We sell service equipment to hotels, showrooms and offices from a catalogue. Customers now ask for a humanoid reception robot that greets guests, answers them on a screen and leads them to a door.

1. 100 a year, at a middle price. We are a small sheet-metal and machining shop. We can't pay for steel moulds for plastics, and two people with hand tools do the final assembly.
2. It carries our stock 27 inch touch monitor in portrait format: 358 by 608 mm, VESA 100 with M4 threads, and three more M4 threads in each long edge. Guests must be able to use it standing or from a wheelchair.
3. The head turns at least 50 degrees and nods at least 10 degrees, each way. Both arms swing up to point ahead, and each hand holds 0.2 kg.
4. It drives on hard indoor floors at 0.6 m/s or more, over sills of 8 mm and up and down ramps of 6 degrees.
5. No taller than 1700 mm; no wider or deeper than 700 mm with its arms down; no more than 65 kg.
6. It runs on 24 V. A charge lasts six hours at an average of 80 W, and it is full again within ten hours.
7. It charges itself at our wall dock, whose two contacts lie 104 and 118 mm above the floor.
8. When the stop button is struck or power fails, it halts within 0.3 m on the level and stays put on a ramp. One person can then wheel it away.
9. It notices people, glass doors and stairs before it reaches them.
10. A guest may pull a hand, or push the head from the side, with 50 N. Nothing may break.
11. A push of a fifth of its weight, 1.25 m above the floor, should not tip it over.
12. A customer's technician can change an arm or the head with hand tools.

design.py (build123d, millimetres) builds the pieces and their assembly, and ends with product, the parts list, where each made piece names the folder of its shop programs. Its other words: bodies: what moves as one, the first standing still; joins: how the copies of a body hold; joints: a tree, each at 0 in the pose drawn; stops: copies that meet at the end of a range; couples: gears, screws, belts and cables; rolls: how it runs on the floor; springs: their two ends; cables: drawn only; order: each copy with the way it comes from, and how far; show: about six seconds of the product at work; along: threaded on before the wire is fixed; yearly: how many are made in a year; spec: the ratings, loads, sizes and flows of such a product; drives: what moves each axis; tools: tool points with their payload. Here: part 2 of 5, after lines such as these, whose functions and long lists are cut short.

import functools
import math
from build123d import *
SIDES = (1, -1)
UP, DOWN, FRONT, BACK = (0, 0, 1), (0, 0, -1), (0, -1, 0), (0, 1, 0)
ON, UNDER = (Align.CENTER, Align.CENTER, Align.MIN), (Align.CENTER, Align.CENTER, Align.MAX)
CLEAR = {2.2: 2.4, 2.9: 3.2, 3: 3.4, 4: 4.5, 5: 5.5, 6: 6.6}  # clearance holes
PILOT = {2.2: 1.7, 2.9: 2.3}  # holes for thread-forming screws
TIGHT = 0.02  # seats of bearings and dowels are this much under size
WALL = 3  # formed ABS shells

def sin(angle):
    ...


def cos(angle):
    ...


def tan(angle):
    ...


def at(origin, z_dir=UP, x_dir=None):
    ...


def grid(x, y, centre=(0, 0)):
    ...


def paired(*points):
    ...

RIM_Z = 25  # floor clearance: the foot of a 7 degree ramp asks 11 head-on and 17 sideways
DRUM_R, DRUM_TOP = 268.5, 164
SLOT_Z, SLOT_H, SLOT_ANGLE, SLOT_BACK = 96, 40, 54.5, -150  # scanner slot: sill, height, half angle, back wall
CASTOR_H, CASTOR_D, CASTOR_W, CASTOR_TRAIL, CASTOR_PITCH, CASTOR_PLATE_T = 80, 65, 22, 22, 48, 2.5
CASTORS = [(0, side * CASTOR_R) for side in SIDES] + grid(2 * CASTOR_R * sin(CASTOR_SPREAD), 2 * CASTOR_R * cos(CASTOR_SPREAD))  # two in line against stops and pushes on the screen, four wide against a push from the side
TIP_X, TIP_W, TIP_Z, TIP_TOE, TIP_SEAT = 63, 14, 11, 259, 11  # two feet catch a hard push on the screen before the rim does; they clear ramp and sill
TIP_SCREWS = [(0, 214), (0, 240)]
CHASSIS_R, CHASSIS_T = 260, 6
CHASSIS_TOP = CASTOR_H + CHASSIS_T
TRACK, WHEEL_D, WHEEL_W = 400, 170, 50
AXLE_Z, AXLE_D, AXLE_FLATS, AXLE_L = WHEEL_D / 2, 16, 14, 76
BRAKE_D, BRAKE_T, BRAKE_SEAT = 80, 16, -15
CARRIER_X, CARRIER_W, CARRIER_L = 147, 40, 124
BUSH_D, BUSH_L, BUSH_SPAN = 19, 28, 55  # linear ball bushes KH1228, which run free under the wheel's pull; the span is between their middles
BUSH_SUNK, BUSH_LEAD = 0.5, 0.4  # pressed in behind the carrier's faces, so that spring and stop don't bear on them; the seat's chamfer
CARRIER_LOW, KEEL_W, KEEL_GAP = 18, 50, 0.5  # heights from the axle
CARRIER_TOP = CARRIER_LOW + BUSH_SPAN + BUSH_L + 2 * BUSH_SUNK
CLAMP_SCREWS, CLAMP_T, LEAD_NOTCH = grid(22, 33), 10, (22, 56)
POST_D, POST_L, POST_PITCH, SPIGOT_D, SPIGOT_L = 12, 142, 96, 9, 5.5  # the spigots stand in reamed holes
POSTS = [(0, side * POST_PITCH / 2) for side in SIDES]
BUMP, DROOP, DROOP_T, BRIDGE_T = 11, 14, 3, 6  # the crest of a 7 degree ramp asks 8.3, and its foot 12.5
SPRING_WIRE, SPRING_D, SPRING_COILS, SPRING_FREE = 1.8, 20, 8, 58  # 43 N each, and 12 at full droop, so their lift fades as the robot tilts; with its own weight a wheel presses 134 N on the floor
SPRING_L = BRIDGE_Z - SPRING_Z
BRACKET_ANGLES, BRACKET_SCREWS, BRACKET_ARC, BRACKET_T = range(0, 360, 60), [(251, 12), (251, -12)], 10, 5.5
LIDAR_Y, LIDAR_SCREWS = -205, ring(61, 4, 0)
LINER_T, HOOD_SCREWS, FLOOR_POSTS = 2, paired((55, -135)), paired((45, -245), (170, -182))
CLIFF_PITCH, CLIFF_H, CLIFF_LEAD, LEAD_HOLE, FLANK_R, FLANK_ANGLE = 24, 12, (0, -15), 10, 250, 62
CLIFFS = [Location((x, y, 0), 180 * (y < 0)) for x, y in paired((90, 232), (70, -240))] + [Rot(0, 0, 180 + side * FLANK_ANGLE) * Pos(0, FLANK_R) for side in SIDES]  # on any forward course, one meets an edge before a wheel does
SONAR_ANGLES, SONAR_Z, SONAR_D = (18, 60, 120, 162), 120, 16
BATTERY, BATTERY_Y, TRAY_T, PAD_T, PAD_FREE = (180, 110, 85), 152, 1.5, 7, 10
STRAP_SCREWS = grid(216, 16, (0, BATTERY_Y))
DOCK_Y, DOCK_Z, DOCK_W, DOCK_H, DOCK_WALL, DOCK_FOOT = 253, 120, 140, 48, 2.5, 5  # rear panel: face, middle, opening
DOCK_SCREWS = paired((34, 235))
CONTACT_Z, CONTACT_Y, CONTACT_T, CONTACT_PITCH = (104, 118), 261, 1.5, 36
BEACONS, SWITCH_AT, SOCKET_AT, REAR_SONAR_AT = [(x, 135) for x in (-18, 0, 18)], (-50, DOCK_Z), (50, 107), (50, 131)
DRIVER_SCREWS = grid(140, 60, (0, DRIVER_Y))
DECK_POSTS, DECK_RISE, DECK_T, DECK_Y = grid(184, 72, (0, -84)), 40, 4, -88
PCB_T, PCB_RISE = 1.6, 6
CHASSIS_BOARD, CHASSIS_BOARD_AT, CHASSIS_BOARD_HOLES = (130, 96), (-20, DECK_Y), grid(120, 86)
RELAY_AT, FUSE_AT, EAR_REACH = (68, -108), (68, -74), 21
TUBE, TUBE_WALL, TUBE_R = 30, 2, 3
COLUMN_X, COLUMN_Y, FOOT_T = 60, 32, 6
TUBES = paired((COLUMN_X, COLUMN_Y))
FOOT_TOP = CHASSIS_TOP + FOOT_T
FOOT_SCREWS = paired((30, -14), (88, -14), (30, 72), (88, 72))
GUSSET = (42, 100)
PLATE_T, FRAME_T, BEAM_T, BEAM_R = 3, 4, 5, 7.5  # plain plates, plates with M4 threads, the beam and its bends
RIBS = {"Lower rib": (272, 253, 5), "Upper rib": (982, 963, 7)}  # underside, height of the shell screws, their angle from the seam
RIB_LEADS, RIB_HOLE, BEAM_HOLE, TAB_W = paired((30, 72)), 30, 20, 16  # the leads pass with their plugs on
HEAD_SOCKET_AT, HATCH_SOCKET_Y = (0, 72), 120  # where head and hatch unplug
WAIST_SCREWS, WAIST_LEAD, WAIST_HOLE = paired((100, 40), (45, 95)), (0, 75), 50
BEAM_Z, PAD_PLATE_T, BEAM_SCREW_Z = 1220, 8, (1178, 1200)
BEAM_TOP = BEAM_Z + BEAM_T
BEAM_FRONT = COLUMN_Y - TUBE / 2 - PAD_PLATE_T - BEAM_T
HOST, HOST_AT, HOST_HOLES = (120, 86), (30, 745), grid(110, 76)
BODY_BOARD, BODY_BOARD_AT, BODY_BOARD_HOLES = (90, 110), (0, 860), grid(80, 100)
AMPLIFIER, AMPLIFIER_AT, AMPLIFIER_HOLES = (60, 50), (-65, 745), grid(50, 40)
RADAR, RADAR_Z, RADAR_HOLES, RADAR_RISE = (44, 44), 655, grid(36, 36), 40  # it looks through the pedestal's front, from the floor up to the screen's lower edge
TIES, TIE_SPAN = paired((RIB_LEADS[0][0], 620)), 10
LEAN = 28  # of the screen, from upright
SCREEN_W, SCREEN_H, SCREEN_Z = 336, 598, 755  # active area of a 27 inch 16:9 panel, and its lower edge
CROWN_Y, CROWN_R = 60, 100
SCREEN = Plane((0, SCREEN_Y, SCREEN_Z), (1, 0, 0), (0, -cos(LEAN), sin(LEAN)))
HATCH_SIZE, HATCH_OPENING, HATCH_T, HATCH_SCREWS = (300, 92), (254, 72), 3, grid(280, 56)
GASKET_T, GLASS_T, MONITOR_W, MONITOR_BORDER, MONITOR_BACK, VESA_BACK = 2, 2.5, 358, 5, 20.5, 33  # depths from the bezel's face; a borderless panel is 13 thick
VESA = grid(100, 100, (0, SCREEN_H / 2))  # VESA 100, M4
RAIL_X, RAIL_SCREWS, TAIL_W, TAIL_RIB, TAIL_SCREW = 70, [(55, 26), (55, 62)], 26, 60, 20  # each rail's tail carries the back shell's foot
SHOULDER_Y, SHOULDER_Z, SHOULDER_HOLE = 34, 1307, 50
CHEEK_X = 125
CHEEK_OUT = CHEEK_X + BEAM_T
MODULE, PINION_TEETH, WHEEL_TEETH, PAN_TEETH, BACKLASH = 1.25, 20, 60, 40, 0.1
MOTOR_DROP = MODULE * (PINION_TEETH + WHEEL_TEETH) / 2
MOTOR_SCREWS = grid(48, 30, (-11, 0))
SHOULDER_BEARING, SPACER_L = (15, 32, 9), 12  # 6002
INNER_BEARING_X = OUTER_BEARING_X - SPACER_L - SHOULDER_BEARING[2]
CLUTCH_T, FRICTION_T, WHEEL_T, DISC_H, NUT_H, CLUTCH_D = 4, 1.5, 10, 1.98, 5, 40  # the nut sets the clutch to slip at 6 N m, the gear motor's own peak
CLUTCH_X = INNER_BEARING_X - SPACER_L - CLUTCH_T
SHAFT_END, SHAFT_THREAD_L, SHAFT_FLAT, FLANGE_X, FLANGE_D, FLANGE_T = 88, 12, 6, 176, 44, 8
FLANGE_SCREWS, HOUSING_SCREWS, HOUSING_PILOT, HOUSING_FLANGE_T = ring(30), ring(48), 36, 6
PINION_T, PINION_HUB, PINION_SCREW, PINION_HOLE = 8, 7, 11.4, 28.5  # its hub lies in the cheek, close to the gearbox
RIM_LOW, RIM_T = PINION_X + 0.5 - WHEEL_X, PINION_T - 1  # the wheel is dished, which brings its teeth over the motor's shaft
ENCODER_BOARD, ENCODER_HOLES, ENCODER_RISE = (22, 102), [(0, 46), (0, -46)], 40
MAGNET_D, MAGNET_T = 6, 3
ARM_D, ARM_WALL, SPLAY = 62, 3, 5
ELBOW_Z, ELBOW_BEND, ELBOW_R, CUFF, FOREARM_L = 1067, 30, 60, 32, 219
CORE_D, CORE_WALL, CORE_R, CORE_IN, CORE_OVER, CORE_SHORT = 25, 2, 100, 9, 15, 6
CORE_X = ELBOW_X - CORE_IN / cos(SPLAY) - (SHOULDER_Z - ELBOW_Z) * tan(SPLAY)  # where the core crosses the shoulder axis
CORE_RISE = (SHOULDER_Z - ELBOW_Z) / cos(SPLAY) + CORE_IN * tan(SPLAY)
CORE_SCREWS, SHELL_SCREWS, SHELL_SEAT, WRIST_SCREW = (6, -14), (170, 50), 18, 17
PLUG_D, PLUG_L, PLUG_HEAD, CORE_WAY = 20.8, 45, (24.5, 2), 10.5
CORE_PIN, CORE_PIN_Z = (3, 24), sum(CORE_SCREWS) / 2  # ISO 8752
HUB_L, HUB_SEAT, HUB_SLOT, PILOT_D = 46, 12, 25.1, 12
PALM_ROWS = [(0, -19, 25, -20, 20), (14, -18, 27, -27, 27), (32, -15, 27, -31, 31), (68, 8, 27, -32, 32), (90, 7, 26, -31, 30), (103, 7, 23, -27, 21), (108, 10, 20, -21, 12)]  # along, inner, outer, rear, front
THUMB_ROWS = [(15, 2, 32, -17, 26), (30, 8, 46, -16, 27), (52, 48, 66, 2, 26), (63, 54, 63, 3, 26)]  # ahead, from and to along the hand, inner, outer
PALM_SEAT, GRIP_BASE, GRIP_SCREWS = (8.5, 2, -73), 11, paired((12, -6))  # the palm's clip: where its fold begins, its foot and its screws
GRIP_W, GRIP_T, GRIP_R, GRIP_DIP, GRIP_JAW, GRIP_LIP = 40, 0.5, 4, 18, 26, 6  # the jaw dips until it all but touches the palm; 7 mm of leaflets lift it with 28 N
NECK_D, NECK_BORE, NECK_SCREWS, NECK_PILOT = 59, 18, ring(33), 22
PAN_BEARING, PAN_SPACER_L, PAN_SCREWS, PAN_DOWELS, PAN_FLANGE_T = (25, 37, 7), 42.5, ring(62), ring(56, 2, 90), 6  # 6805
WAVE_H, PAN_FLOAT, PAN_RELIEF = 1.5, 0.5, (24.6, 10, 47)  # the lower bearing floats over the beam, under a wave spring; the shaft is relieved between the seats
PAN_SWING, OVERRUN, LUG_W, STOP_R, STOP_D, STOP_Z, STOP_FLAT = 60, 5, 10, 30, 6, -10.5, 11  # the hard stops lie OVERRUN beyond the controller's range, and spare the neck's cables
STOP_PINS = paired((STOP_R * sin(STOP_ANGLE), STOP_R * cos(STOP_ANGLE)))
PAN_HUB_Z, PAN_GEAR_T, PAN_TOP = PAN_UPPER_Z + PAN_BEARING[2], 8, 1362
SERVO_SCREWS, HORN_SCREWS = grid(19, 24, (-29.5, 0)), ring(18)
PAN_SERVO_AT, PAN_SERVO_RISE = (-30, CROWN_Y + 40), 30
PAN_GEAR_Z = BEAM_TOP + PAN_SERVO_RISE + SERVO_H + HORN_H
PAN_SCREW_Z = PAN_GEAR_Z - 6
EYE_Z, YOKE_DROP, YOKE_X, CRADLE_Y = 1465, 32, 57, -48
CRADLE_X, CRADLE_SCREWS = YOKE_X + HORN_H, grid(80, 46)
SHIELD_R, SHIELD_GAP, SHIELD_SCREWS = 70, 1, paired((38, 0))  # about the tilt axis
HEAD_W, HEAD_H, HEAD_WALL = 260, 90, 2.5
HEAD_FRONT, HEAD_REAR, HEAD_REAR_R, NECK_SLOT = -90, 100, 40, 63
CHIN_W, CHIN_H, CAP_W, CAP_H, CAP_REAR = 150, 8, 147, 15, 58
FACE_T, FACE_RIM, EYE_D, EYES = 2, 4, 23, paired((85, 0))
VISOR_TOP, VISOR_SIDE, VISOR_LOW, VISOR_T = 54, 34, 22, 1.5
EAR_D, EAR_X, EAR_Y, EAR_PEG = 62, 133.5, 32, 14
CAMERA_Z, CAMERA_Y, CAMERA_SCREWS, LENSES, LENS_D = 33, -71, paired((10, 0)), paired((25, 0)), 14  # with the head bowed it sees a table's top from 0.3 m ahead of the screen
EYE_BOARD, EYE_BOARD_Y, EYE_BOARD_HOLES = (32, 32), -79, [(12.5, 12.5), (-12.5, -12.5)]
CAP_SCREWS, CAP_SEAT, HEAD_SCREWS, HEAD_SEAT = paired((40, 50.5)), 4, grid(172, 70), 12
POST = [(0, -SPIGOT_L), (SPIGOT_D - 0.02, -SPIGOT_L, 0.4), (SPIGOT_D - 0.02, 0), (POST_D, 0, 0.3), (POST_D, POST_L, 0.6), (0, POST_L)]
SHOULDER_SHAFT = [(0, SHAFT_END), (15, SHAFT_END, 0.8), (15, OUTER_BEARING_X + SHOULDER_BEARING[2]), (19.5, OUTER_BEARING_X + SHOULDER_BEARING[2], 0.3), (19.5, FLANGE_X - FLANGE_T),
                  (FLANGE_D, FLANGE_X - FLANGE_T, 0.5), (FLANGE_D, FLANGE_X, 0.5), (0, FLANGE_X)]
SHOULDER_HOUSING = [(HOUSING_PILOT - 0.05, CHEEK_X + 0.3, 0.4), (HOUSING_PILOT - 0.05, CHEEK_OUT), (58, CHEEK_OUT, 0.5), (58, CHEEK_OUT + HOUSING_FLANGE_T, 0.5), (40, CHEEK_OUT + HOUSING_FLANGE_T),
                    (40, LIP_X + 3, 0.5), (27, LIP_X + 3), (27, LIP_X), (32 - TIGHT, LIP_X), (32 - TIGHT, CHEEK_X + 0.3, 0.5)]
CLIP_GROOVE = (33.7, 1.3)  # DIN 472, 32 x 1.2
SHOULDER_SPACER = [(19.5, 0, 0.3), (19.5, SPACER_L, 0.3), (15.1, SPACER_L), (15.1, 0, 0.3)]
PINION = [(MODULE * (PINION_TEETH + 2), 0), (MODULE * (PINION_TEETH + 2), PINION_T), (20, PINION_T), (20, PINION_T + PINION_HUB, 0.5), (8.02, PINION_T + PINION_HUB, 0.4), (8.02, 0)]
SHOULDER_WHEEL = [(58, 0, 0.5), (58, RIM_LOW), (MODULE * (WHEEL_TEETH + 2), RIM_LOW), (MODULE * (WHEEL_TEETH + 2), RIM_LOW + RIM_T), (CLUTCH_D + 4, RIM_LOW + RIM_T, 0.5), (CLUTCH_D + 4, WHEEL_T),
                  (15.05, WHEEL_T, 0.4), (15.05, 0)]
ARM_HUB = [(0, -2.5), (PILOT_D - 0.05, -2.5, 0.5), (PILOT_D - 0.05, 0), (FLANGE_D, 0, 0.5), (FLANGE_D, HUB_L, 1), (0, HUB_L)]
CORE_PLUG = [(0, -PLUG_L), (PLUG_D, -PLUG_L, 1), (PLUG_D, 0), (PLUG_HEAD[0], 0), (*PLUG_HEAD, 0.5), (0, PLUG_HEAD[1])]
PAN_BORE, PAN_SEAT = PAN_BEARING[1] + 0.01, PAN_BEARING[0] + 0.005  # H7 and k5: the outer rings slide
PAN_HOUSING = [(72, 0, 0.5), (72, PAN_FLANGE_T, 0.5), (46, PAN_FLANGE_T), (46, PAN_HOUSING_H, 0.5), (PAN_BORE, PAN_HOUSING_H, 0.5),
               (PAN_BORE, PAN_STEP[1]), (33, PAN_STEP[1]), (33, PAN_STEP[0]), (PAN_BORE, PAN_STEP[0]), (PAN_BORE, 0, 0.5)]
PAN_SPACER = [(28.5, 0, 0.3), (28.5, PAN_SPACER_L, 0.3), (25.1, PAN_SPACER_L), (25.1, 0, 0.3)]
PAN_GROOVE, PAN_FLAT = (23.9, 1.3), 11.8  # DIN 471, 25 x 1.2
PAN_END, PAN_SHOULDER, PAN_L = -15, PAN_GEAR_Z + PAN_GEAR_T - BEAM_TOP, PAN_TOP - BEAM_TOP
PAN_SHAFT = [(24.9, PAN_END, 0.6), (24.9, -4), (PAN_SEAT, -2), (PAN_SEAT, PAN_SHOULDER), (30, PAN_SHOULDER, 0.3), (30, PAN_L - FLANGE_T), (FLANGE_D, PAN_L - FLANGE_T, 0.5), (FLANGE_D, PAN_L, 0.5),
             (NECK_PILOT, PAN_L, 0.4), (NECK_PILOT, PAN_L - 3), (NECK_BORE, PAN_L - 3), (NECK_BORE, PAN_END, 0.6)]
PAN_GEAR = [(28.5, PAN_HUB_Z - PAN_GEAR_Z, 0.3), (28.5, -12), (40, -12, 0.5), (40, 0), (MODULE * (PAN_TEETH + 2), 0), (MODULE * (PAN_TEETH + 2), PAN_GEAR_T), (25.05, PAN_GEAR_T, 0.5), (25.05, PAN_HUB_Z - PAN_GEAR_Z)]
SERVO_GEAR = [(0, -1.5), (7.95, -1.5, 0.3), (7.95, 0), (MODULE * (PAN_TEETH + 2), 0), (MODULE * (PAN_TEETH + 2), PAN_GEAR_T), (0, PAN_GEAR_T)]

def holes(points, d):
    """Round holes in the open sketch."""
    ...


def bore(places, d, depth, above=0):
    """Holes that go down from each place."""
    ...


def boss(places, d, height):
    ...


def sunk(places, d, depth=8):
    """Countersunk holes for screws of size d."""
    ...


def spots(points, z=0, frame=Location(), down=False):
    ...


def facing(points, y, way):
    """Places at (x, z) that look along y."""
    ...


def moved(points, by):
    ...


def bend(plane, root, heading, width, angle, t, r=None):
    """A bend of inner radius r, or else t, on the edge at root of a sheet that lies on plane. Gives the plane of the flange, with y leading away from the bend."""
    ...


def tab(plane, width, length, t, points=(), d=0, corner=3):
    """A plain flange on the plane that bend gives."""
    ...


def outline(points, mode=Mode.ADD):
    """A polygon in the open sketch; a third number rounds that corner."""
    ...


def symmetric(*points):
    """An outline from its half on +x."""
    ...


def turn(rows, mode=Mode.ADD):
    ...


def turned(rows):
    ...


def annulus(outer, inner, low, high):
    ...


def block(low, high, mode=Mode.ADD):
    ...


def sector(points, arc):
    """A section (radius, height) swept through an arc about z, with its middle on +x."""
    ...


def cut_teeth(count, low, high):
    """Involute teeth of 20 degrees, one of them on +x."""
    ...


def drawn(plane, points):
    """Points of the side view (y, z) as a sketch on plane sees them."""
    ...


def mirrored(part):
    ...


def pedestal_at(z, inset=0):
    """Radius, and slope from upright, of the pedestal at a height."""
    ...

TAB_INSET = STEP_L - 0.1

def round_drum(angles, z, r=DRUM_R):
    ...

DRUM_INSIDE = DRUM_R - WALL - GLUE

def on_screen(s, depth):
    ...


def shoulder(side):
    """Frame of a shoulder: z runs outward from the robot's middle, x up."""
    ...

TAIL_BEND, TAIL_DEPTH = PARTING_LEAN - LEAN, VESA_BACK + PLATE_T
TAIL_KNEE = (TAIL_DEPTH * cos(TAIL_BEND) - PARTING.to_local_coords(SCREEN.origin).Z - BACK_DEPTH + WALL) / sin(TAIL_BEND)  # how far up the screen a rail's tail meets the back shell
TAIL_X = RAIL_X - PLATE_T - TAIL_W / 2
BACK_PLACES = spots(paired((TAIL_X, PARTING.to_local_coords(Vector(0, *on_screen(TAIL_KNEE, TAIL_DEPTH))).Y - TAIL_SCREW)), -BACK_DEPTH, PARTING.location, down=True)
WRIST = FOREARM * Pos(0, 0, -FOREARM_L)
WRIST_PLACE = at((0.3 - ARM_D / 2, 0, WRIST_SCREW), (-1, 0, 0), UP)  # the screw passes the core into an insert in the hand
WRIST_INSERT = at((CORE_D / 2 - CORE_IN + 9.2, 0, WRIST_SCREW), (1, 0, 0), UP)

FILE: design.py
def make_forearm():
    """A sleeve with its origin at the wrist; its spigot goes into the upper arm's cuff."""
    length, inside = FOREARM_L - CUFF - 0.2, ARM_D - 2 * ARM_WALL
    with BuildPart() as forearm:
        turn([(ARM_D, 0, 0.8), (ARM_D, length, 0.3), (inside - 0.6, length), (inside - 0.6, length + 12, 0.8), (inside - 5, length + 12), (inside - 5, length - 3), (inside, length - 8), (inside, 0, 0.6)])
        sunk([WRIST_PLACE], 4)
    return forearm.part


@functools.cache
def make_left_hand():
    """A flat mitten with the thumb ahead; its origin is at the wrist."""
    with BuildPart() as hand:
        for along, inner, outer, rear, front in PALM_ROWS:
            with BuildSketch(Plane.XY.offset(-along)):
                with Locations(((inner + outer) / 2, -(rear + front) / 2)):
                    RectangleRounded(outer - inner, front - rear, 4)
        loft(ruled=True)
        for ahead, start, end, inner, outer in THUMB_ROWS:
            with BuildSketch(Plane.XZ.offset(ahead)):
                with Locations(((inner + outer) / 2, -(start + end) / 2)):
                    RectangleRounded(outer - inner - 0.6, end - start, 2.5)
        loft(ruled=True)
        turn([(0, 0), (ARM_D - 2 * ARM_WALL - 0.4, 0), (ARM_D - 2 * ARM_WALL - 0.4, 30, 1), (0, 30)])  # spigot
        for along, inner, outer, rear, front in PALM_ROWS[1:4]:  # hollow
            with BuildSketch(Plane.XY.offset(-along)):
                with Locations(((inner + outer) / 2, -(rear + front) / 2)):
                    RectangleRounded(outer - inner - 2 * ARM_WALL - 2, front - rear - 2 * ARM_WALL - 2, 2)
        loft(ruled=True, mode=Mode.SUBTRACT)
        bore([Pos(-CORE_IN, 0, 30)], CORE_D + 0.4, 30 - CORE_SHORT + 1)
        bore([Pos(-2, 0, 30)], 10, 30 + PALM_ROWS[1][0] + 2)  # lets the powder out
        bore([WRIST_PLACE], CLEAR[4], ARM_D)
        bore([WRIST_INSERT], 5, 8)
        bore([WRIST_INSERT], 7, 0, ARM_D / 2)
        block((-20, -40, -110), (PALM_SEAT[0], 40, PALM_SEAT[2] + 4), Mode.SUBTRACT)  # a flat for the clip
        bore(spots(GRIP_SCREWS, 0, palm(1)), 4, 9)
    return hand.part


def make_right_hand():
    return mirrored(make_left_hand())


def palm(side):
    """Frame of a palm's clip, in the hand: z leads out of the palm, y up to the wrist."""
    return at((side * PALM_SEAT[0], *PALM_SEAT[1:]), (-side, 0, 0), (0, -side, 0))


def make_palm_clip():
    """Presses leaflets on the palm. It is bent soft, tumbled until its edges are round, for guests grasp the hand, and then hardened; its screws go in through the jaw."""
    with BuildPart() as clip:
        with BuildSketch():
            Rectangle(GRIP_W, GRIP_BASE, align=(Align.CENTER, Align.MAX))
        extrude(amount=GRIP_T)
        jaw = bend(Plane.XY, (0, 0), 90, GRIP_W, 180 + GRIP_DIP, GRIP_T, GRIP_R)
        tab(jaw, GRIP_W, GRIP_JAW, GRIP_T, corner=0)
        tab(bend(jaw, (0, GRIP_JAW), 90, GRIP_W, -45, GRIP_T, 3), GRIP_W, GRIP_LIP, GRIP_T)
        bore(spots(GRIP_SCREWS, GRIP_T), CLEAR[3], GRIP_T)
        bore(spots(GRIP_SCREWS, 3 * GRIP_R), 7, 2 * GRIP_R)
    return clip.part


# ---- Head

EYE_SCREWS = [(x + i, z + j) for x, z in EYES for i, j in EYE_BOARD_HOLES]
CAMERA_HOLES, LENS_HOLES = (moved(points, (0, CAMERA_Z)) for points in (CAMERA_SCREWS, LENSES))
FACE_BACK = HEAD_FRONT + FACE_T


@functools.cache
def head_body(inset):
    front = FACE_BACK + inset if inset else HEAD_FRONT
    with BuildPart() as chin:
        with BuildSketch(Plane.XY.offset(inset - HEAD_H / 2 - CHIN_H)):
            with Locations((0, (HEAD_FRONT + 8 + CAP_REAR) / 2)):
                RectangleRounded(CHIN_W - 2 * inset, CAP_REAR - HEAD_FRONT - 8 - 2 * inset, 14 - inset)
        extrude(amount=2 * CHIN_H)
        fillet(chin.edges().group_by(Axis.Z)[0], 4 - inset)
    with BuildPart() as body:
        with BuildSketch(Plane.XZ.offset(-front)):
            SlotOverall(HEAD_W - 2 * inset, HEAD_H - 2 * inset)
        extrude(amount=front + inset - HEAD_REAR)
        fillet(body.edges().group_by(Axis.Y)[-1], HEAD_REAR_R - inset)
        if not inset:
            fillet(body.edges().group_by(Axis.Y)[0], 3)
        add(chin.part)
    return body.part


def below_axis(r, drop):
    """The part of a circle that lies more than drop under its centre."""
    Circle(r)
    with Locations((0, -drop)):
        Rectangle(2 * r, r, align=(Align.CENTER, Align.MAX), mode=Mode.INTERSECT)


def make_neck_shield():
    """Hangs from the yoke and fills the head's slot at every tilt, so that no finger enters. But for its screw flange, it is no wider than the neck"""
    with BuildPart() as shield:
        with BuildSketch(Plane.YZ):
            below_axis(SHIELD_R, YOKE_DROP)
        extrude(amount=NECK_D / 2, both=True)
        with BuildSketch(Plane.YZ):
            below_axis(SHIELD_R - HEAD_WALL, YOKE_DROP)
        extrude(amount=NECK_D / 2 - HEAD_WALL, both=True, mode=Mode.SUBTRACT)
        block((-NECK_D, -12, -SHIELD_R), (NECK_D, 12, 0), Mode.SUBTRACT)
        with BuildSketch(Plane.YZ):  # room for the cradle when the head bows
            outline(moved([(15, 0), (15, -11), (8, -11), (-2, 0)], (CRADLE_Y, -YOKE_DROP)))
        extrude(amount=NECK_D, both=True, mode=Mode.SUBTRACT)
        with BuildSketch(Plane.XY.offset(-YOKE_DROP)):
            RectangleRounded(2 * SHIELD_SCREWS[0][0] + 10, FLANGE_D + 4, 8)
        extrude(amount=-4)
        boss(spots(SHIELD_SCREWS, -YOKE_DROP, down=True), 8, 9)
        bore(spots(SHIELD_SCREWS, -YOKE_DROP), PILOT[2.9], 7.5)
        bore([Location()], NECK_D + 2 * SHIELD_GAP, SHIELD_R)
    return shield.part


def head_shell(way):
    with BuildPart() as shell:
        add(head_body(0))
        add(head_body(HEAD_WALL), mode=Mode.SUBTRACT)
        block((-200, 0 if way > 0 else -200, -100), (200, 200 if way > 0 else 0, 100), Mode.INTERSECT)
        with BuildSketch(Plane.YZ):
            below_axis(SHIELD_R + SHIELD_GAP, YOKE_DROP)
        extrude(amount=NECK_SLOT / 2, both=True, mode=Mode.SUBTRACT)
        bore(spots(NECK_SCREWS, HEAD_H / 2), 8, HEAD_WALL)  # under the cap: the head comes off whole by the neck's screws
    return shell.part


def make_head_front():
    wall = FACE_BACK + HEAD_WALL
    with BuildPart() as shell:
        add(head_shell(-1))
        with BuildSketch(Plane.XZ.offset(-FACE_BACK)):
            SlotOverall(HEAD_W - 2 * FACE_RIM + 0.4, HEAD_H - 2 * FACE_RIM + 0.4)
        extrude(amount=FACE_T, mode=Mode.SUBTRACT)
        for points, y, d, hole, depth in ((CRADLE_SCREWS, CRADLE_Y, 9, 4, 9), (EYE_SCREWS, EYE_BOARD_Y, 5, PILOT[2.2], 6.5), (CAMERA_HOLES, CAMERA_Y, 5.5, PILOT[2.2], 7)):
            boss(facing(points, wall, 1), d, y - wall)
            bore(facing(points, y, 1), hole, depth)
        for x, z in HEAD_SCREWS:  # lugs for the rear shell
            with Locations((x, 0, math.copysign(abs(z) + 2, z))):
                Box(11, 16, 13, align=(Align.CENTER, Align.MAX, Align.CENTER))
        bore(facing(HEAD_SCREWS, 0, 1), 4, 10)
        bore(facing(EYES, wall, 1), EYE_D - 4, HEAD_WALL)
        bore(facing(LENS_HOLES, wall, 1), LENS_D + 0.6, HEAD_WALL)
        for x, z in CAP_SCREWS:  # lugs for the cap
            block((x - 5, -12, HEAD_H / 2), (x + 5, 0, z + 5))
        bore(facing(CAP_SCREWS, 0, 1), PILOT[2.9], 10.5)
    return shell.part


def make_head_rear():
    with BuildPart() as tubes:
        boss(facing(HEAD_SCREWS, 0, 1), 11, HEAD_REAR)
        with BuildSketch(Plane.XZ):
            with Locations(*[(x, math.copysign(abs(z) + 5, z)) for x, z in HEAD_SCREWS]):
                Rectangle(5, 8)
        extrude(amount=-HEAD_REAR)
        add(head_body(1), mode=Mode.INTERSECT)
    with BuildPart() as shell:
        add(head_shell(1))
        add(tubes.part)
        bore(facing(HEAD_SCREWS, HEAD_REAR, 1), CLEAR[3], HEAD_REAR)
        bore(facing(HEAD_SCREWS, HEAD_REAR, 1), 7, HEAD_REAR - HEAD_SEAT)
        bore([at((side * EAR_X, EAR_Y, 0), (side, 0, 0)) for side in SIDES], EAR_PEG + 0.3, 10)
    return shell.part


def visor_outline(top, corner):
    with BuildSketch(mode=Mode.PRIVATE) as shape:
        with BuildLine():
            lower = ThreePointArc((-CAP_W / 2, VISOR_SIDE + 1), (0, VISOR_LOW), (CAP_W / 2, VISOR_SIDE + 1))
            Polyline(lower @ 1, (CAP_W / 2, top), (-CAP_W / 2, top), lower @ 0)
        make_face()
        fillet(shape.vertices().group_by(Axis.Y)[0], 6)
        fillet(shape.vertices().group_by(Axis.Y)[-1], corner)
    add(shape.sketch)


BROW_Y = HEAD_FRONT - 1.6


def make_head_cap():
    low, top = HEAD_H / 2, HEAD_H / 2 + CAP_H
    with BuildPart() as cap:
        with BuildSketch(Plane.XY.offset(low)):
            outline([(-CAP_W / 2, BROW_Y), (CAP_W / 2, BROW_Y), (CAP_W / 2, CAP_REAR, 24), (-CAP_W / 2, CAP_REAR, 24)])
        extrude(amount=CAP_H)
        fillet(cap.edges().group_by(Axis.Z)[-1], CAP_H - VISOR_TOP + low)
        with BuildSketch(Plane.XY.offset(low)):
            outline([(3 - CAP_W / 2, BROW_Y + 4), (CAP_W / 2 - 3, BROW_Y + 4), (CAP_W / 2 - 3, CAP_REAR - 3, 21), (3 - CAP_W / 2, CAP_REAR - 3, 21)])
        extrude(amount=CAP_H - 3, mode=Mode.SUBTRACT)
        with BuildSketch(Plane.XZ.offset(-BROW_Y)):  # the brow comes down over the face
            visor_outline(low + 2, 0.5)
        extrude(amount=BROW_Y - HEAD_FRONT + 0.1)
        for x, _ in CAP_SCREWS:  # it is screwed on from behind
            block((x - 5, 0, low + 0.5), (x + 5, CAP_REAR - 2, top - 2))
        bore(facing(CAP_SCREWS, CAP_REAR, 1), CLEAR[2.9], CAP_REAR)
        bore(facing(CAP_SCREWS, CAP_REAR, 1), 6.5, CAP_REAR - CAP_SEAT)
        bore(facing(LENS_HOLES, BROW_Y, -1), LENS_D, 3)
    return cap.part


def make_visor():
    """Smoked window before the camera."""
    with BuildPart() as visor:
        with BuildSketch():
            visor_outline(VISOR_TOP, 2)
        extrude(amount=VISOR_T)
    return visor.part


def make_face_panel():
    with BuildPart() as face:
        with BuildSketch():
            SlotOverall(HEAD_W - 2 * FACE_RIM, HEAD_H - 2 * FACE_RIM)
            holes(EYES, EYE_D + 0.1)
            with Locations(*moved(LENS_HOLES, (0, LENS_D / 2))):
                SlotCenterToCenter(LENS_D, LENS_D + 1, rotation=90, mode=Mode.SUBTRACT)
        extrude(amount=FACE_T)
    return face.part


def make_eye():
    with BuildPart() as eye:
        Cylinder(EYE_D / 2, FACE_T, align=ON)
    return eye.part


def make_ear():
    """A drum that sits on the head's round end; its origin is on its own axis, in the head's middle plane."""
    with BuildPart() as ear:
        turn([(0, EAR_X - 22), (EAR_D, EAR_X - 22), (EAR_D, EAR_X, 1.5), (EAR_D - 12, EAR_X), (EAR_D - 14, EAR_X - 1), (0, EAR_X - 1)])
        with Locations((0, 0, (HEAD_W - HEAD_H) / 2)):
            Cylinder(HEAD_H / 2 + 0.1, 2 * EAR_D, rotation=(90, 0, 0), mode=Mode.SUBTRACT)
        turn([(0, EAR_X - 9), (EAR_PEG, EAR_X - 9, 0.6), (EAR_PEG, EAR_X - 2), (0, EAR_X - 2)])
    return ear.part


# ---- Chassis and wheel carriers

CASTOR_HOLES = [p for centre in CASTORS for p in grid(CASTOR_PITCH, CASTOR_PITCH, centre)]
POST_HOLES = [p for side in SIDES for p in moved(POSTS, (side * CARRIER_X, 0))]
BRACKET_HOLES = [(x * cos(a) - y * sin(a), x * sin(a) + y * cos(a)) for a in BRACKET_ANGLES for x, y in BRACKET_SCREWS]
CLIFF_HOLES, CLIFF_LEADS = ([tuple(place.position)[:2] for cliff in CLIFFS for place in spots(points, 0, cliff)] for points in (paired((CLIFF_PITCH / 2, 0)), [CLIFF_LEAD]))
LIDAR_HOLES = moved(LIDAR_SCREWS, (0, LIDAR_Y))
TIP_HOLES = [p for side in SIDES for p in moved(TIP_SCREWS, (side * TIP_X, 0))]


def make_chassis():
    """Each wheel's window has a bay for the carrier's keel, and a notch inboard of it in which the motor's leads follow the springing."""
    keel, inner, outer, reach = CARRIER_X - CARRIER_W / 2 - 2, TRACK / 2 + BRAKE_SEAT - BRAKE_T - 4, (TRACK + WHEEL_W) / 2 + 7, WHEEL_D / 2 + 4
    bay, (wide, long) = KEEL_W / 2 + 4, LEAD_NOTCH
    window = [(inner, bay), (inner, reach), (outer, reach)]
    window += [(x, -y) for x, y in window[::-1]] + [(keel, -bay), (keel, -long), (keel - wide, -long), (keel - wide, bay)]
    with BuildPart() as chassis:
        with BuildSketch():
            Circle(CHASSIS_R)
            for side in SIDES:
                outline([(side * x, y, 4) for x, y in window], Mode.SUBTRACT)
            holes(FOOT_SCREWS + CASTOR_HOLES, 6)
            holes(STRAP_SCREWS, 5)
            holes(BRACKET_HOLES + HOOD_SCREWS + DOCK_SCREWS + DRIVER_SCREWS + DECK_POSTS + TIP_HOLES, 4)
            holes(CLIFF_HOLES, 3)
            holes(POST_HOLES, SPIGOT_D)
            holes(FLOOR_POSTS, CLEAR[4])
            holes(CLIFF_LEADS, LEAD_HOLE)
        extrude(amount=CHASSIS_T)
        sunk(spots(LIDAR_HOLES, down=True), 3)  # flush under the front castor's plate
    return chassis.part


def make_tip_foot():
    """Hangs from the chassis; its toe reaches out under the rim, and its nose rides over an edge."""
    (_, first), (_, last) = TIP_SCREWS
    seat, nose, back = CASTOR_H - TIP_SEAT, last - 13, last + 10
    with BuildPart() as foot:
        with BuildSketch(Plane.YZ):
            outline([(first - 8, CASTOR_H), (first - 8, seat), (nose, seat, 4), (nose, RIM_Z, 6), (back - 4, TIP_Z, 8), (TIP_TOE, TIP_Z, 3), (TIP_TOE, RIM_Z - 4, 2), (back, RIM_Z - 2, 2), (back, CASTOR_H)])
        extrude(amount=TIP_W / 2, both=True)
        bore(spots(TIP_SCREWS, CASTOR_H), CLEAR[4], TIP_SEAT)
        bore(spots(TIP_SCREWS, seat), 8, seat)
    return foot.part


KEEL_LOW, CLAMP_DEPTH = KEEL_GAP - AXLE_FLATS / 2, 14


def make_carrier():
    """Its origin is on the wheel's axis; the slot takes the 16 mm axle by its flats."""
    with BuildPart() as carrier:
        with BuildSketch(Plane.XY.offset(CARRIER_LOW)):
            Rectangle(CARRIER_W, CARRIER_L)
            holes(POSTS, BUSH_D)
        extrude(amount=CARRIER_TOP - CARRIER_LOW)
        block((-CARRIER_W / 2, -KEEL_W / 2, KEEL_LOW), (CARRIER_W / 2, KEEL_W / 2, CARRIER_LOW))
        block((-CARRIER_W, -AXLE_D / 2 - 0.1, KEEL_LOW), (CARRIER_W, AXLE_D / 2 + 0.1, AXLE_FLATS / 2), Mode.SUBTRACT)
        chamfer(carrier.edges().filter_by(GeomType.CIRCLE), BUSH_LEAD)
        bore(spots(CLAMP_SCREWS, KEEL_LOW, down=True), 6, CLAMP_DEPTH)
    return carrier.part


def make_axle_clamp():
    with BuildPart() as clamp:
        with BuildSketch():
            RectangleRounded(CARRIER_W, KEEL_W + 2, 3)
            holes(CLAMP_SCREWS, CLEAR[6])
        extrude(amount=CLAMP_T)
    return clamp.part


POST_THREAD_L = 17


def make_post():
    with BuildPart() as post:
        turn(POST)
        bore([Pos(0, 0, POST_L), at((0, 0, -SPIGOT_L), DOWN)], 6, POST_THREAD_L)
    return post.part


def make_wheel_spring():
    return turned(annulus(SPRING_D, SPRING_D - 2 * SPRING_WIRE, 0, SPRING_L))


def make_droop_washer():
    return turned(annulus(2 * POST_D, POST_D + 0.2, 0, DROOP_T))


def make_bridge():
    with BuildPart() as bridge:
        with BuildSketch():
            SlotCenterToCenter(POST_PITCH, 2 * POST_D, rotation=90)
            holes(POSTS, CLEAR[6])
            holes([(0, 0)], 6)
        extrude(amount=BRIDGE_T)
    return bridge.part


def make_drum_bracket():
    """Bonded inside the drum, which it backs down to the rim; its flange lies on the chassis. Its origin is on the drum's axis."""
    inner, low, reach = CHASSIS_R + 0.8, RIM_Z - CHASSIS_TOP, BRACKET_SCREWS[0][0] - 9
    with BuildPart() as bracket:
        sector([(reach, 0), (inner, 0), (inner, low + 2), (inner + 2, low), (DRUM_INSIDE, low), (DRUM_INSIDE, BRACKET_T), (reach, BRACKET_T)], BRACKET_ARC)
        bore(spots(BRACKET_SCREWS, BRACKET_T), CLEAR[4], BRACKET_T)
    return bracket.part


LINER_R, LINER_W = DRUM_R - WALL - 0.5, 431


def liner_outline(back):
    Circle(LINER_R)
    with Locations((0, back)):
        Rectangle(LINER_W, LINER_R, align=(Align.CENTER, Align.MAX), mode=Mode.INTERSECT)


def make_slot_hood():
    """Ceiling and back wall of the scanner's slot, on two feet."""
    root, ceiling = SLOT_BACK - LINER_T, Plane.XY.offset(SLOT_Z + SLOT_H)
    leg = SLOT_Z + SLOT_H - CHASSIS_TOP - 3 * LINER_T
    with BuildPart() as hood:
        with BuildSketch(ceiling):
            liner_outline(root)
        extrude(amount=LINER_T)
        wall = bend(ceiling, (0, root), 90, LINER_W, -90, LINER_T)
        tab(wall, LINER_W, SLOT_H, LINER_T, corner=0)
        for x, y in HOOD_SCREWS:
            tab(wall.shift_origin(wall.from_local_coords((x, 0, 0))), 24, leg, LINER_T, corner=0)
            reach = y - SLOT_BACK - 2 * LINER_T
            tab(bend(wall, (x, leg), 90, 24, 90, LINER_T), 24, reach + 7, LINER_T, [(0, reach)], CLEAR[4])
    return hood.part


def make_slot_floor():
    with BuildPart() as floor:
        with BuildSketch():
            liner_outline(SLOT_BACK - 0.3)
            holes([(0, LIDAR_Y)], 74)
            holes(FLOOR_POSTS, 7.1)  # self-clinching standoffs M4
        extrude(amount=LINER_T)
    return floor.part


STRAP_END = STRAP_SCREWS[0][0] + 9


def make_battery_tray():
    half = BATTERY[1] / 2 + 0.3 - TRAY_T
    with BuildPart() as tray:
        with BuildSketch():
            RectangleRounded(2 * STRAP_END, 2 * half, 5)
            holes(moved(STRAP_SCREWS, (0, -BATTERY_Y)), CLEAR[5])
        extrude(amount=TRAY_T)
        for side in SIDES:
            tab(bend(Plane.XY, (0, side * half), side * 90, BATTERY[0], 90, TRAY_T), BATTERY[0], 20, TRAY_T, corner=5)
    return tray.part


STRAP_W, STRAP_RISE = 36, BATTERY[2] + PAD_T


def make_battery_strap():
    half, top = BATTERY[0] / 2 + 0.5 - TRAY_T, Plane.XY.offset(STRAP_RISE)
    with BuildPart() as strap:
        with BuildSketch(top):
            Rectangle(2 * half, STRAP_W)
        extrude(amount=TRAY_T)
        for side in SIDES:
            leg = bend(top, (side * half, 0), 90 - 90 * side, STRAP_W, -90, TRAY_T)
            tab(leg, STRAP_W, STRAP_RISE - 3 * TRAY_T, TRAY_T, corner=0)
            foot = bend(leg, (0, STRAP_RISE - 3 * TRAY_T), 90, STRAP_W, 90, TRAY_T)
            tab(foot, STRAP_W, STRAP_END - half - 3 * TRAY_T, TRAY_T, [(y - BATTERY_Y, x - half - 3 * TRAY_T) for x, y in STRAP_SCREWS if x > 0], CLEAR[5])
    return strap.part


def make_battery_pad():
    """Drawn free; the strap squeezes it to PAD_T."""
    with BuildPart() as pad:
        Box(BATTERY[0] - 20, STRAP_W - 4, PAD_FREE, align=UNDER)
    return pad.part


CONTACT_STUDS = [(side * CONTACT_PITCH / 2, z) for z in CONTACT_Z for side in SIDES]

def make_dock_block():
    """The rear panel, behind the drum's window: charging contacts, dock receivers, main switch, socket and sonar."""
    inside, half, high = DOCK_Y - DOCK_WALL, DOCK_W / 2 + WALL, DOCK_Z + DOCK_H / 2 + WALL
    with BuildPart() as dock:
        block((-half, inside, CHASSIS_TOP), (half, DRUM_R, high))
        block((-half + WALL, DOCK_Y, DOCK_Z - DOCK_H / 2), (half - WALL, DRUM_R, high - WALL), Mode.SUBTRACT)
        block((-half, DOCK_Y, CHASSIS_TOP), (half, DRUM_R, DOCK_Z - DOCK_H / 2 - WALL), Mode.SUBTRACT)
        Cylinder(DRUM_R - WALL - 0.3, 2 * DRUM_TOP, mode=Mode.INTERSECT)
        block((-half, DOCK_SCREWS[0][1] - 7, CHASSIS_TOP), (half, inside, CHASSIS_TOP + DOCK_FOOT))
        for z in CONTACT_Z:
            block((-30, DOCK_Y, z - 5), (30, CONTACT_Y, z + 5))
        with BuildSketch(*[Plane.YZ.offset(x) for x in (-half, half - WALL)]):
            outline([(DOCK_SCREWS[0][1] - 7, CHASSIS_TOP + DOCK_FOOT), (inside, CHASSIS_TOP + DOCK_FOOT), (inside, high)])
        extrude(amount=WALL)
        bore(spots(DOCK_SCREWS, CHASSIS_TOP + DOCK_FOOT), CLEAR[4], DOCK_FOOT)
        for points, d in ((CONTACT_STUDS, CLEAR[3]), (BEACONS, 6.2), ([SWITCH_AT], 23), ([SOCKET_AT], 12.2), ([REAR_SONAR_AT], SONAR_D + 0.3)):
            bore(facing(points, CONTACT_Y, 1), d, CONTACT_Y - inside)
    return dock.part


def make_contact():
    with BuildPart() as contact:
        with BuildSketch():
            RectangleRounded(56, 10, 2)
            holes(paired((CONTACT_PITCH / 2, 0)), 3)  # self-clinching studs M3
        extrude(amount=CONTACT_T)
    return contact.part


CHASSIS_BOARD_POSTS = moved(CHASSIS_BOARD_HOLES, CHASSIS_BOARD_AT)
EAR_SCREWS = moved([RELAY_AT, FUSE_AT], (EAR_REACH, 0))


def make_deck():
    with BuildPart() as deck:
        with BuildSketch():
            with Locations((0, DECK_Y)):
                RectangleRounded(202, 104, 6)
            holes(DECK_POSTS, CLEAR[4])
            holes(CHASSIS_BOARD_POSTS, 3)
            holes(EAR_SCREWS, 4)
        extrude(amount=DECK_T)
    return deck.part


# ---- Circuit boards

CHASSIS_PLUGS = {"supply": (57, -27), "coil": (59, -13), "monitor": (57, 12), "host": (57, 27), "stop": (42, 4), "bus": (-59, 14), "driver": (-59, -14), "scanner": (0, -43),
                 "drop 1": (22, 43), "drop 2": (36, -43), "drop 3": (-22, 43), "drop 4": (-30, -43), "drop 5": (48, -43), "drop 6": (-42, -43),
                 "dock": (-5, 43), "charger": (-57, 30), "pack": (-21, 30),
                 "sonar 1": (46, 43), "sonar 2": (34, 43), "sonar 3": (-34, 43), "sonar 4": (-46, 43), "sonar 5": (10, 43), "strip": (-35, -14)}
BODY_PLUGS = {"left motor": (-28, 49), "right motor": (-16, 49), "left encoder": (-3, 49), "right encoder": (11, 49), "pan": (25, 49), "bus": (39, 37), "eyes": (39, 24), "tilt": (39, 11), "supply": (38, -8)}
ENCODER_PLUG, EYE_PLUGS = (0, 30), {"in": (-4, 12), "on": (4, -12)}  # these are on the underside


def board(size, points, d=3.2):
    with BuildPart() as pcb:
        with BuildSketch():
            RectangleRounded(*size, 2)
            holes(points, d)
        extrude(amount=PCB_T)
    return pcb.part


def make_chassis_board():
    return board(CHASSIS_BOARD, CHASSIS_BOARD_HOLES)


def make_body_board():
    return board(BODY_BOARD, BODY_BOARD_HOLES)


def make_encoder_board():
    return board(ENCODER_BOARD, ENCODER_HOLES)


def make_eye_board():
    return board(EYE_BOARD, EYE_BOARD_HOLES, CLEAR[2.2])


# ---- Column

def square_tube(length):
    with BuildPart() as tube:
        with BuildSketch():
            RectangleRounded(TUBE, TUBE, TUBE_R)
            RectangleRounded(TUBE - 2 * TUBE_WALL, TUBE - 2 * TUBE_WALL, TUBE_R - TUBE_WALL, mode=Mode.SUBTRACT)
        extrude(amount=length)
    return tube.part


UPRIGHT_L, RUNG_L = BEAM_Z - FOOT_TOP, 2 * COLUMN_X - TUBE


def make_upright():
    return square_tube(UPRIGHT_L)


def make_rung():
    return square_tube(RUNG_L)


def make_column_foot():
    with BuildPart() as foot:
        with BuildSketch():
            with Locations((0, COLUMN_Y)):
                RectangleRounded(204, 122, 10)
            holes(FOOT_SCREWS, CLEAR[6])
            holes(TUBES, 12)  # drain and vent
        extrude(amount=FOOT_T)
    return foot.part


def make_gusset():
    long, high = GUSSET
    with BuildPart() as gusset:
        with BuildSketch():
            outline([(6, 0), (long, 0), (long, 8), (8, high), (0, high), (0, 6)])
        extrude(amount=FOOT_T / 2, both=True)
    return gusset.part


def tube_windows():
    with Locations(*TUBES):
        RectangleRounded(TUBE + 0.4, TUBE + 0.4, TUBE_R, mode=Mode.SUBTRACT)


def rib(name, sockets=()):
    """A plate on the uprights, with four tabs bent down to the slope of the pedestal."""
    low, z, off = RIBS[name]
    r, slope = pedestal_at(z)
    r, drop = r - TAB_INSET * cos(slope), low - FRAME_T - z + TAB_INSET * sin(slope)
    root = r - (2 * FRAME_T + drop * sin(slope)) / cos(slope)
    reach = (r - root) * sin(slope) + drop * cos(slope)
    angles = (off, -off, 180 + off, 180 - off)
    with BuildPart() as plate:
        with BuildSketch():
            outline(symmetric((root - 12, -30, 3), (root - 12, 30, 3), (108, 30, 8), (56, 96, 8)))
            with Locations(*[Rot(0, 0, a) * Pos(root, 0) for a in angles]):
                Rectangle(20, TAB_W, align=(Align.MAX, Align.CENTER))
            tube_windows()
            holes(RIB_LEADS, RIB_HOLE)
            if sockets:
                holes(sockets, 16.2)  # M12 panel socket
            holes([p for p in FOOT_SCREWS if p[1] < 0], 14)  # way in for the driver
        extrude(amount=FRAME_T)
        for a in angles:
            tab(bend(Plane.XY, (root * cos(a), root * sin(a)), a, TAB_W, slope - 90, FRAME_T), TAB_W, reach + 8, FRAME_T, [(0, reach)], 4)
    return plate.part


def make_lower_rib():
    return rib("Lower rib")


def make_upper_rib():
    return rib("Upper rib", [HEAD_SOCKET_AT])


def make_waist_plate():
    with BuildPart() as plate:
        with BuildSketch():
            outline(symmetric((110, 8, 5), (110, 52, 5), (54, 108, 5)))
            tube_windows()
            holes([WAIST_LEAD], WAIST_HOLE)
            holes(WAIST_SCREWS, 4)
        extrude(amount=FRAME_T)
    return plate.part


BOARD_POSTS = moved(HOST_HOLES, HOST_AT) + moved(AMPLIFIER_HOLES, AMPLIFIER_AT) + moved(BODY_BOARD_HOLES, BODY_BOARD_AT)
RADAR_POSTS = moved(RADAR_HOLES, (0, RADAR_Z))


def make_board_plate():
    """Braces the uprights and carries three boards behind the pedestal's rear half, and the radar ahead."""
    with BuildPart() as plate:
        with BuildSketch():
            outline(symmetric((COLUMN_X, 605, 5), (COLUMN_X, 680, 5), (98, 695, 5), (98, 795, 5), (COLUMN_X, 810, 5), (COLUMN_X, 922, 5)))
            for centre, size in ((HOST_AT, (90, 56)), (BODY_BOARD_AT, (60, 80))):
                with Locations(centre):
                    RectangleRounded(*size, 8, mode=Mode.SUBTRACT)
            with Locations(*[(x + side * (TIE_SPAN / 2 + 2), z) for x, z in TIES for side in SIDES]):
                RectangleRounded(4, 7, 1, mode=Mode.SUBTRACT)
            holes(BOARD_POSTS + RADAR_POSTS, 3)
        extrude(amount=PLATE_T)
    return plate.part


def make_beam_pad():
    pitch = BEAM_SCREW_Z[1] - BEAM_SCREW_Z[0]
    with BuildPart() as pad:
        with BuildSketch():
            RectangleRounded(TUBE - 2 * TUBE_R, pitch + 20, 2)
            holes([(0, side * pitch / 2) for side in SIDES], 6)
        extrude(amount=PAD_PLATE_T)
    return pad.part


# ---- Inside the torso

PAN_AXIS = (0, CROWN_Y)
SERVO_POSTS = moved(SERVO_SCREWS, PAN_SERVO_AT)
BEAM_SCREWS = [(x, z) for x, _ in TUBES for z in BEAM_SCREW_Z]
BEAM_LOW, BEAM_LEADS, CHEEK_Y = BEAM_SCREW_Z[0] - 11, paired((28, 1188)), (20, 100)


def motor_place(side):
    """A shoulder motor lies on the outside of its cheek, with its can to the rear."""
    return at((side * CHEEK_OUT, SHOULDER_Y, SHOULDER_Z - MOTOR_DROP), (-side, 0, 0), FRONT)


def make_beam():
    """A U across the top of the column: the web carries the neck, the cheeks the shoulders."""
    web, half, front, root = Plane.XY.offset(BEAM_Z), CHEEK_X - BEAM_R, BEAM_FRONT + BEAM_T + BEAM_R, BEAM_TOP + BEAM_R
    cheek = [(CHEEK_Y[0], root), (CHEEK_Y[1], root), (CHEEK_Y[1], root + 8), (88, 1313, 8), (55, 1342, 8), (13, 1342, 8), (-20, 1313, 6), (-20, 1300, 6), (8, 1238, 4), (CHEEK_Y[0], root + 2)]
    with BuildPart() as beam:
        with BuildSketch(web):
            outline(symmetric((half, front), (half, CHEEK_Y[1] + 6), (half - 14, 120, 4)))
            holes([PAN_AXIS], 34.5)  # passes the shaft's circlip
            holes(moved(PAN_SCREWS, PAN_AXIS), 4)
            holes(moved(PAN_DOWELS, PAN_AXIS), 4 - TIGHT)
            holes(moved(STOP_PINS, PAN_AXIS), STOP_D - TIGHT)
            holes(SERVO_POSTS, CLEAR[3])
            holes(paired(*RAIL_SCREWS), 5)
        extrude(amount=BEAM_T)
        tab(bend(web, (0, front), -90, 170, -90, BEAM_T, BEAM_R), 170, BEAM_Z - BEAM_R - BEAM_LOW, BEAM_T)
        bore(facing(BEAM_SCREWS, BEAM_FRONT, -1), CLEAR[6], BEAM_T)
        bore(facing(BEAM_LEADS, BEAM_FRONT, -1), BEAM_HOLE, BEAM_T)
        for side in SIDES:
            flange = bend(web, (side * half, sum(CHEEK_Y) / 2), 90 - 90 * side, CHEEK_Y[1] - CHEEK_Y[0], 90, BEAM_T, BEAM_R)
            with BuildSketch(flange):
                outline(drawn(flange, cheek))
            extrude(amount=BEAM_T, dir=flange.z_dir)
            for points, d in (([(0, 0)], HOUSING_PILOT + 0.2), (HOUSING_SCREWS, 4), (ENCODER_HOLES, 3), ([(-MOTOR_DROP, 0)], PINION_HOLE)):
                bore(spots(points, CHEEK_OUT, shoulder(side)), d, BEAM_T)
            bore(spots(MOTOR_SCREWS, BEAM_T, motor_place(side)), CLEAR[4], BEAM_T)
    return beam.part


@functools.cache
def make_left_rail():
    """Carries the monitor by its VESA holes: it hooks over the beam's web, and its heel bears on the beam's flange. Its tail runs down behind the panel to the back shell's foot."""
    web, depth, top = Plane.YZ.offset(RAIL_X), VESA_BACK + 2 * PLATE_T, BEAM_TOP + 2 * PLATE_T
    high, low = VESA[0][1] + 20, VESA[1][1] - TAIL_RIB
    first, last = RAIL_SCREWS[0][1] - 10, RAIL_SCREWS[1][1] + 10
    with BuildPart() as rail:
        with BuildSketch(web):
            outline([on_screen(low, depth), (*on_screen(low, depth + 8), 2), (-18, BEAM_LOW - 3, 8), (BEAM_FRONT, BEAM_LOW + 2, 2), (BEAM_FRONT, top + 3, 2), (first, top + 3), (first, top),
                     (last, top), (last, top + 14, 4), (0, top + 32, 10), (*on_screen(high, depth + 5), 2), on_screen(high, depth)])
        extrude(amount=PLATE_T)
        tab(bend(web, ((first + last) / 2, top), -90, last - first, -90, PLATE_T), last - first, RAIL_X - PLATE_T - RAIL_SCREWS[0][0] + 9, PLATE_T)
        bend(web, on_screen((low + high) / 2, depth), 180 - LEAN, high - low, -90, PLATE_T)
        flange, knee = SCREEN.offset(-TAIL_DEPTH), TAIL_KNEE + 2 * PLATE_T * tan(TAIL_BEND / 2)
        with BuildSketch(flange):
            outline(moved([(TAIL_W / 2, knee), (TAIL_W / 2, high)], (TAIL_X, 0)) + [(TAIL_X - TAIL_W / 2, high, 3), (TAIL_X - TAIL_W / 2, knee)])
        extrude(amount=PLATE_T)
        tab(bend(flange, (TAIL_X, knee), -90, TAIL_W, TAIL_BEND, PLATE_T), TAIL_W, TAIL_SCREW + 10, PLATE_T)
        bore(spots(RAIL_SCREWS, BEAM_TOP + PLATE_T), CLEAR[5], PLATE_T)
        bore(spots(VESA[:2], -VESA_BACK, SCREEN.location), CLEAR[4], PLATE_T)
        bore(BACK_PLACES[:1], 4, WALL + PLATE_T + 1)
    return rail.part


def make_right_rail():
    return mirrored(make_left_rail())


def make_screen_gasket():
    """Foam between glass and bezel, drawn free; it is squeezed by a third."""
    with BuildPart() as gasket:
        with BuildSketch():
            Rectangle(SCREEN_W + 16, SCREEN_H + 2 * MONITOR_BORDER)
            Rectangle(SCREEN_W + 2, SCREEN_H + 2, mode=Mode.SUBTRACT)
        extrude(amount=1.5 * GASKET_T)
    return gasket.part


def make_nut_strip():
    pitch = 2 * HATCH_SCREWS[0][1]
    with BuildPart() as strip:
        with BuildSketch():
            RectangleRounded(16, pitch + 16, 3)
            holes([(0, side * pitch / 2) for side in SIDES], 4)
        extrude(amount=FRAME_T)
    return strip.part


# ---- Shoulders; z counts from the robot's middle

CLIP_X = INNER_BEARING_X - CLIP_GROOVE[1]


def make_shoulder_housing():
    with BuildPart() as housing:
        turn(SHOULDER_HOUSING)
        turn(annulus(CLIP_GROOVE[0], 30, CLIP_X, INNER_BEARING_X), Mode.SUBTRACT)
        bore(spots(HOUSING_SCREWS, CHEEK_OUT + HOUSING_FLANGE_T), CLEAR[4], HOUSING_FLANGE_T)
    return housing.part


FLAT_END = CLUTCH_X + CLUTCH_T + 2


def cut_flats(half, low, high):
    with Locations(*[(side * (half + 3), 0, low) for side in SIDES]):
        Box(6, 30, high - low, align=ON, mode=Mode.SUBTRACT)


def flatted_hole(d, half):
    """Slides over a shaft with two flats."""
    with BuildSketch(mode=Mode.PRIVATE) as shape:
        Circle(d / 2 + 0.1)
        Rectangle(2 * half + 0.2, 2 * d, mode=Mode.INTERSECT)
    add(shape.sketch, mode=Mode.SUBTRACT)


def make_shoulder_shaft():
    """M15 x 1 at its inner end; two flats drive the clutch plates. It is not magnetic, for the encoder's sake."""
    with BuildPart() as shaft:
        turn(SHOULDER_SHAFT)
        cut_flats(SHAFT_FLAT, SHAFT_END, FLAT_END)
        bore(spots(FLANGE_SCREWS, FLANGE_X), 5, FLANGE_T)
        bore([Pos(0, 0, FLANGE_X)], PILOT_D, 3)
        bore(spots([(0, 0)], SHAFT_END, down=True), MAGNET_D + 0.1, MAGNET_T)
    return shaft.part


def make_shoulder_spacer():
    return turned(SHOULDER_SPACER)


def make_clutch_plate():
    """A hand can push the arm all round against the clutch: no cable enters the arm, and the encoder is on the shaft."""
    with BuildPart() as plate:
        with BuildSketch():
            Circle(CLUTCH_D / 2)
            flatted_hole(SHOULDER_BEARING[0], SHAFT_FLAT)
        extrude(amount=CLUTCH_T)
    return plate.part


def gear(rows, count, thickness, low=0):
    turn(rows)
    cut_teeth(count, low, low + thickness)


def make_shoulder_wheel():
    with BuildPart() as wheel:
        gear(SHOULDER_WHEEL, WHEEL_TEETH, RIM_T, RIM_LOW)
    return wheel.part


PINION_HOLES = round_drum((0, 90), PINION_SCREW, 10)  # one set screw bears on the shaft's flat, the other on its round


def make_pinion():
    with BuildPart() as pinion:
        gear(PINION, PINION_TEETH, PINION_T)
        bore(PINION_HOLES, 4, 8)
    return pinion.part


CORE_SEAT = Pos(0, 0, CORE_X - FLANGE_X) * Rot(0, SPLAY, 0)  # in the hub: x runs up the core, z outward
CORE_DEPTH = 13


def make_arm_hub():
    with BuildPart() as hub:
        turn(ARM_HUB)
        with Locations(CORE_SEAT * Pos(0, 0, -CORE_D / 2)):
            Box(2 * FLANGE_D, HUB_SLOT, CORE_D, align=ON, mode=Mode.SUBTRACT)
        bore(spots(FLANGE_SCREWS, HUB_L), CLEAR[5], HUB_L)
        bore(spots(FLANGE_SCREWS, HUB_L), 10, HUB_L - HUB_SEAT)
        bore(spots([(x, 0) for x in CORE_SCREWS], -CORE_D / 2, CORE_SEAT), 5, CORE_DEPTH)
    return hub.part


CORE_LEAD = CORE_R * tan(ELBOW_BEND / 2)


def make_arm_core():
    """The tube inside the arm, with its origin at the elbow."""
    with BuildPart() as core:
        with BuildLine(Plane.YZ):
            upper = Line((0, CORE_RISE + CORE_OVER), (0, CORE_LEAD))
            knee = JernArc(upper @ 1, upper % 1, CORE_R, -ELBOW_BEND)
            Line(knee @ 1, knee @ 1 + (knee % 1) * (FOREARM_L - CORE_SHORT - CORE_LEAD))
        with BuildSketch(Plane.XY.offset(CORE_RISE + CORE_OVER)):
            Circle(CORE_D / 2)
            Circle(CORE_D / 2 - CORE_WALL, mode=Mode.SUBTRACT)
        sweep()
        bore([at((CORE_D, 0, CORE_RISE + z), (1, 0, 0), UP) for z in CORE_SCREWS], CLEAR[5], 2 * CORE_D)
        bore([at((0, CORE_D, z), BACK, UP) for z in SHELL_SCREWS], CLEAR[4], 2 * CORE_D)
        bore([at((0, CORE_D, CORE_RISE + CORE_PIN_Z), BACK, UP)], CORE_PIN[0], 2 * CORE_D)
        bore([WRIST * WRIST_PLACE], CLEAR[4], ARM_D)
    return core.part


PLUG_HOLES = [at((PLUG_D / 2, 0, z - CORE_OVER), (1, 0, 0), UP) for z in CORE_SCREWS]
PLUG_PIN_HOLE = at((0, PLUG_D / 2, CORE_PIN_Z - CORE_OVER), BACK, UP)


def make_core_plug():
    """Fills the core's top, where the screws clamp it. Its head stops on the tube, and a cross pin keeps its holes in line while the arm is off."""
    with BuildPart() as plug:
        turn(CORE_PLUG)
        bore(PLUG_HOLES, CLEAR[5], PLUG_D + 1, 1)
        bore([PLUG_PIN_HOLE], CORE_PIN[0], PLUG_D + 1, 1)
    return plug.part


# ---- Neck

def make_pan_housing():
    with BuildPart() as housing:
        turn(PAN_HOUSING)
        bore(spots(PAN_SCREWS, PAN_FLANGE_T), CLEAR[4], PAN_FLANGE_T)
        bore(spots(PAN_DOWELS, PAN_FLANGE_T), 4.05, PAN_FLANGE_T)
    return housing.part


def make_pan_spacer():
    return turned(PAN_SPACER)


PAN_FLAT_W, PAN_CLIPS, STOP_FLAT_END = 8, (PAN_FLOAT, STOP_Z), STOP_Z + FRAME_T + 0.2


def make_pan_shaft():
    with BuildPart() as shaft:
        turn(PAN_SHAFT)
        for z in PAN_CLIPS:
            turn(annulus(30, PAN_GROOVE[0], z - PAN_GROOVE[1], z), Mode.SUBTRACT)
        cut_flats(STOP_FLAT, PAN_END, STOP_FLAT_END)
        cut_flats(PAN_FLAT, PAN_SCREW_Z - BEAM_TOP - PAN_FLAT_W / 2, PAN_SCREW_Z - BEAM_TOP + PAN_FLAT_W / 2)
        d, low, high = PAN_RELIEF
        turn([(30, low), (PAN_SEAT, low), (d, low + 2), (d, high - 2), (PAN_SEAT, high), (30, high)], Mode.SUBTRACT)
        bore(spots(NECK_SCREWS, PAN_L), 4, FLANGE_T)
    return shaft.part


def make_stop_plate():
    """Its lug points to the rear, between the two stop pins."""
    with BuildPart() as plate:
        with BuildSketch() as flat:
            Circle(19)
            Rectangle(STOP_R + 4, LUG_W, align=(Align.MAX, Align.CENTER))
            fillet(flat.vertices().filter_by(lambda v: v.X < 0), 2)
            flatted_hole(PAN_BEARING[0], STOP_FLAT)
        extrude(amount=FRAME_T)
    return plate.part


PAN_GEAR_HOLES = round_drum((0, 180), PAN_SCREW_Z - PAN_GEAR_Z, 20)  # a set screw on each flat


def make_pan_gear():
    with BuildPart() as wheel:
        gear(PAN_GEAR, PAN_TEETH, PAN_GEAR_T)
        bore(PAN_GEAR_HOLES, 4, 12)
    return wheel.part


def make_servo_gear():
    with BuildPart() as wheel:
        gear(SERVO_GEAR, PAN_TEETH, PAN_GEAR_T)
        bore(spots(HORN_SCREWS, PAN_GEAR_T), CLEAR[3], PAN_GEAR_T)
    return wheel.part
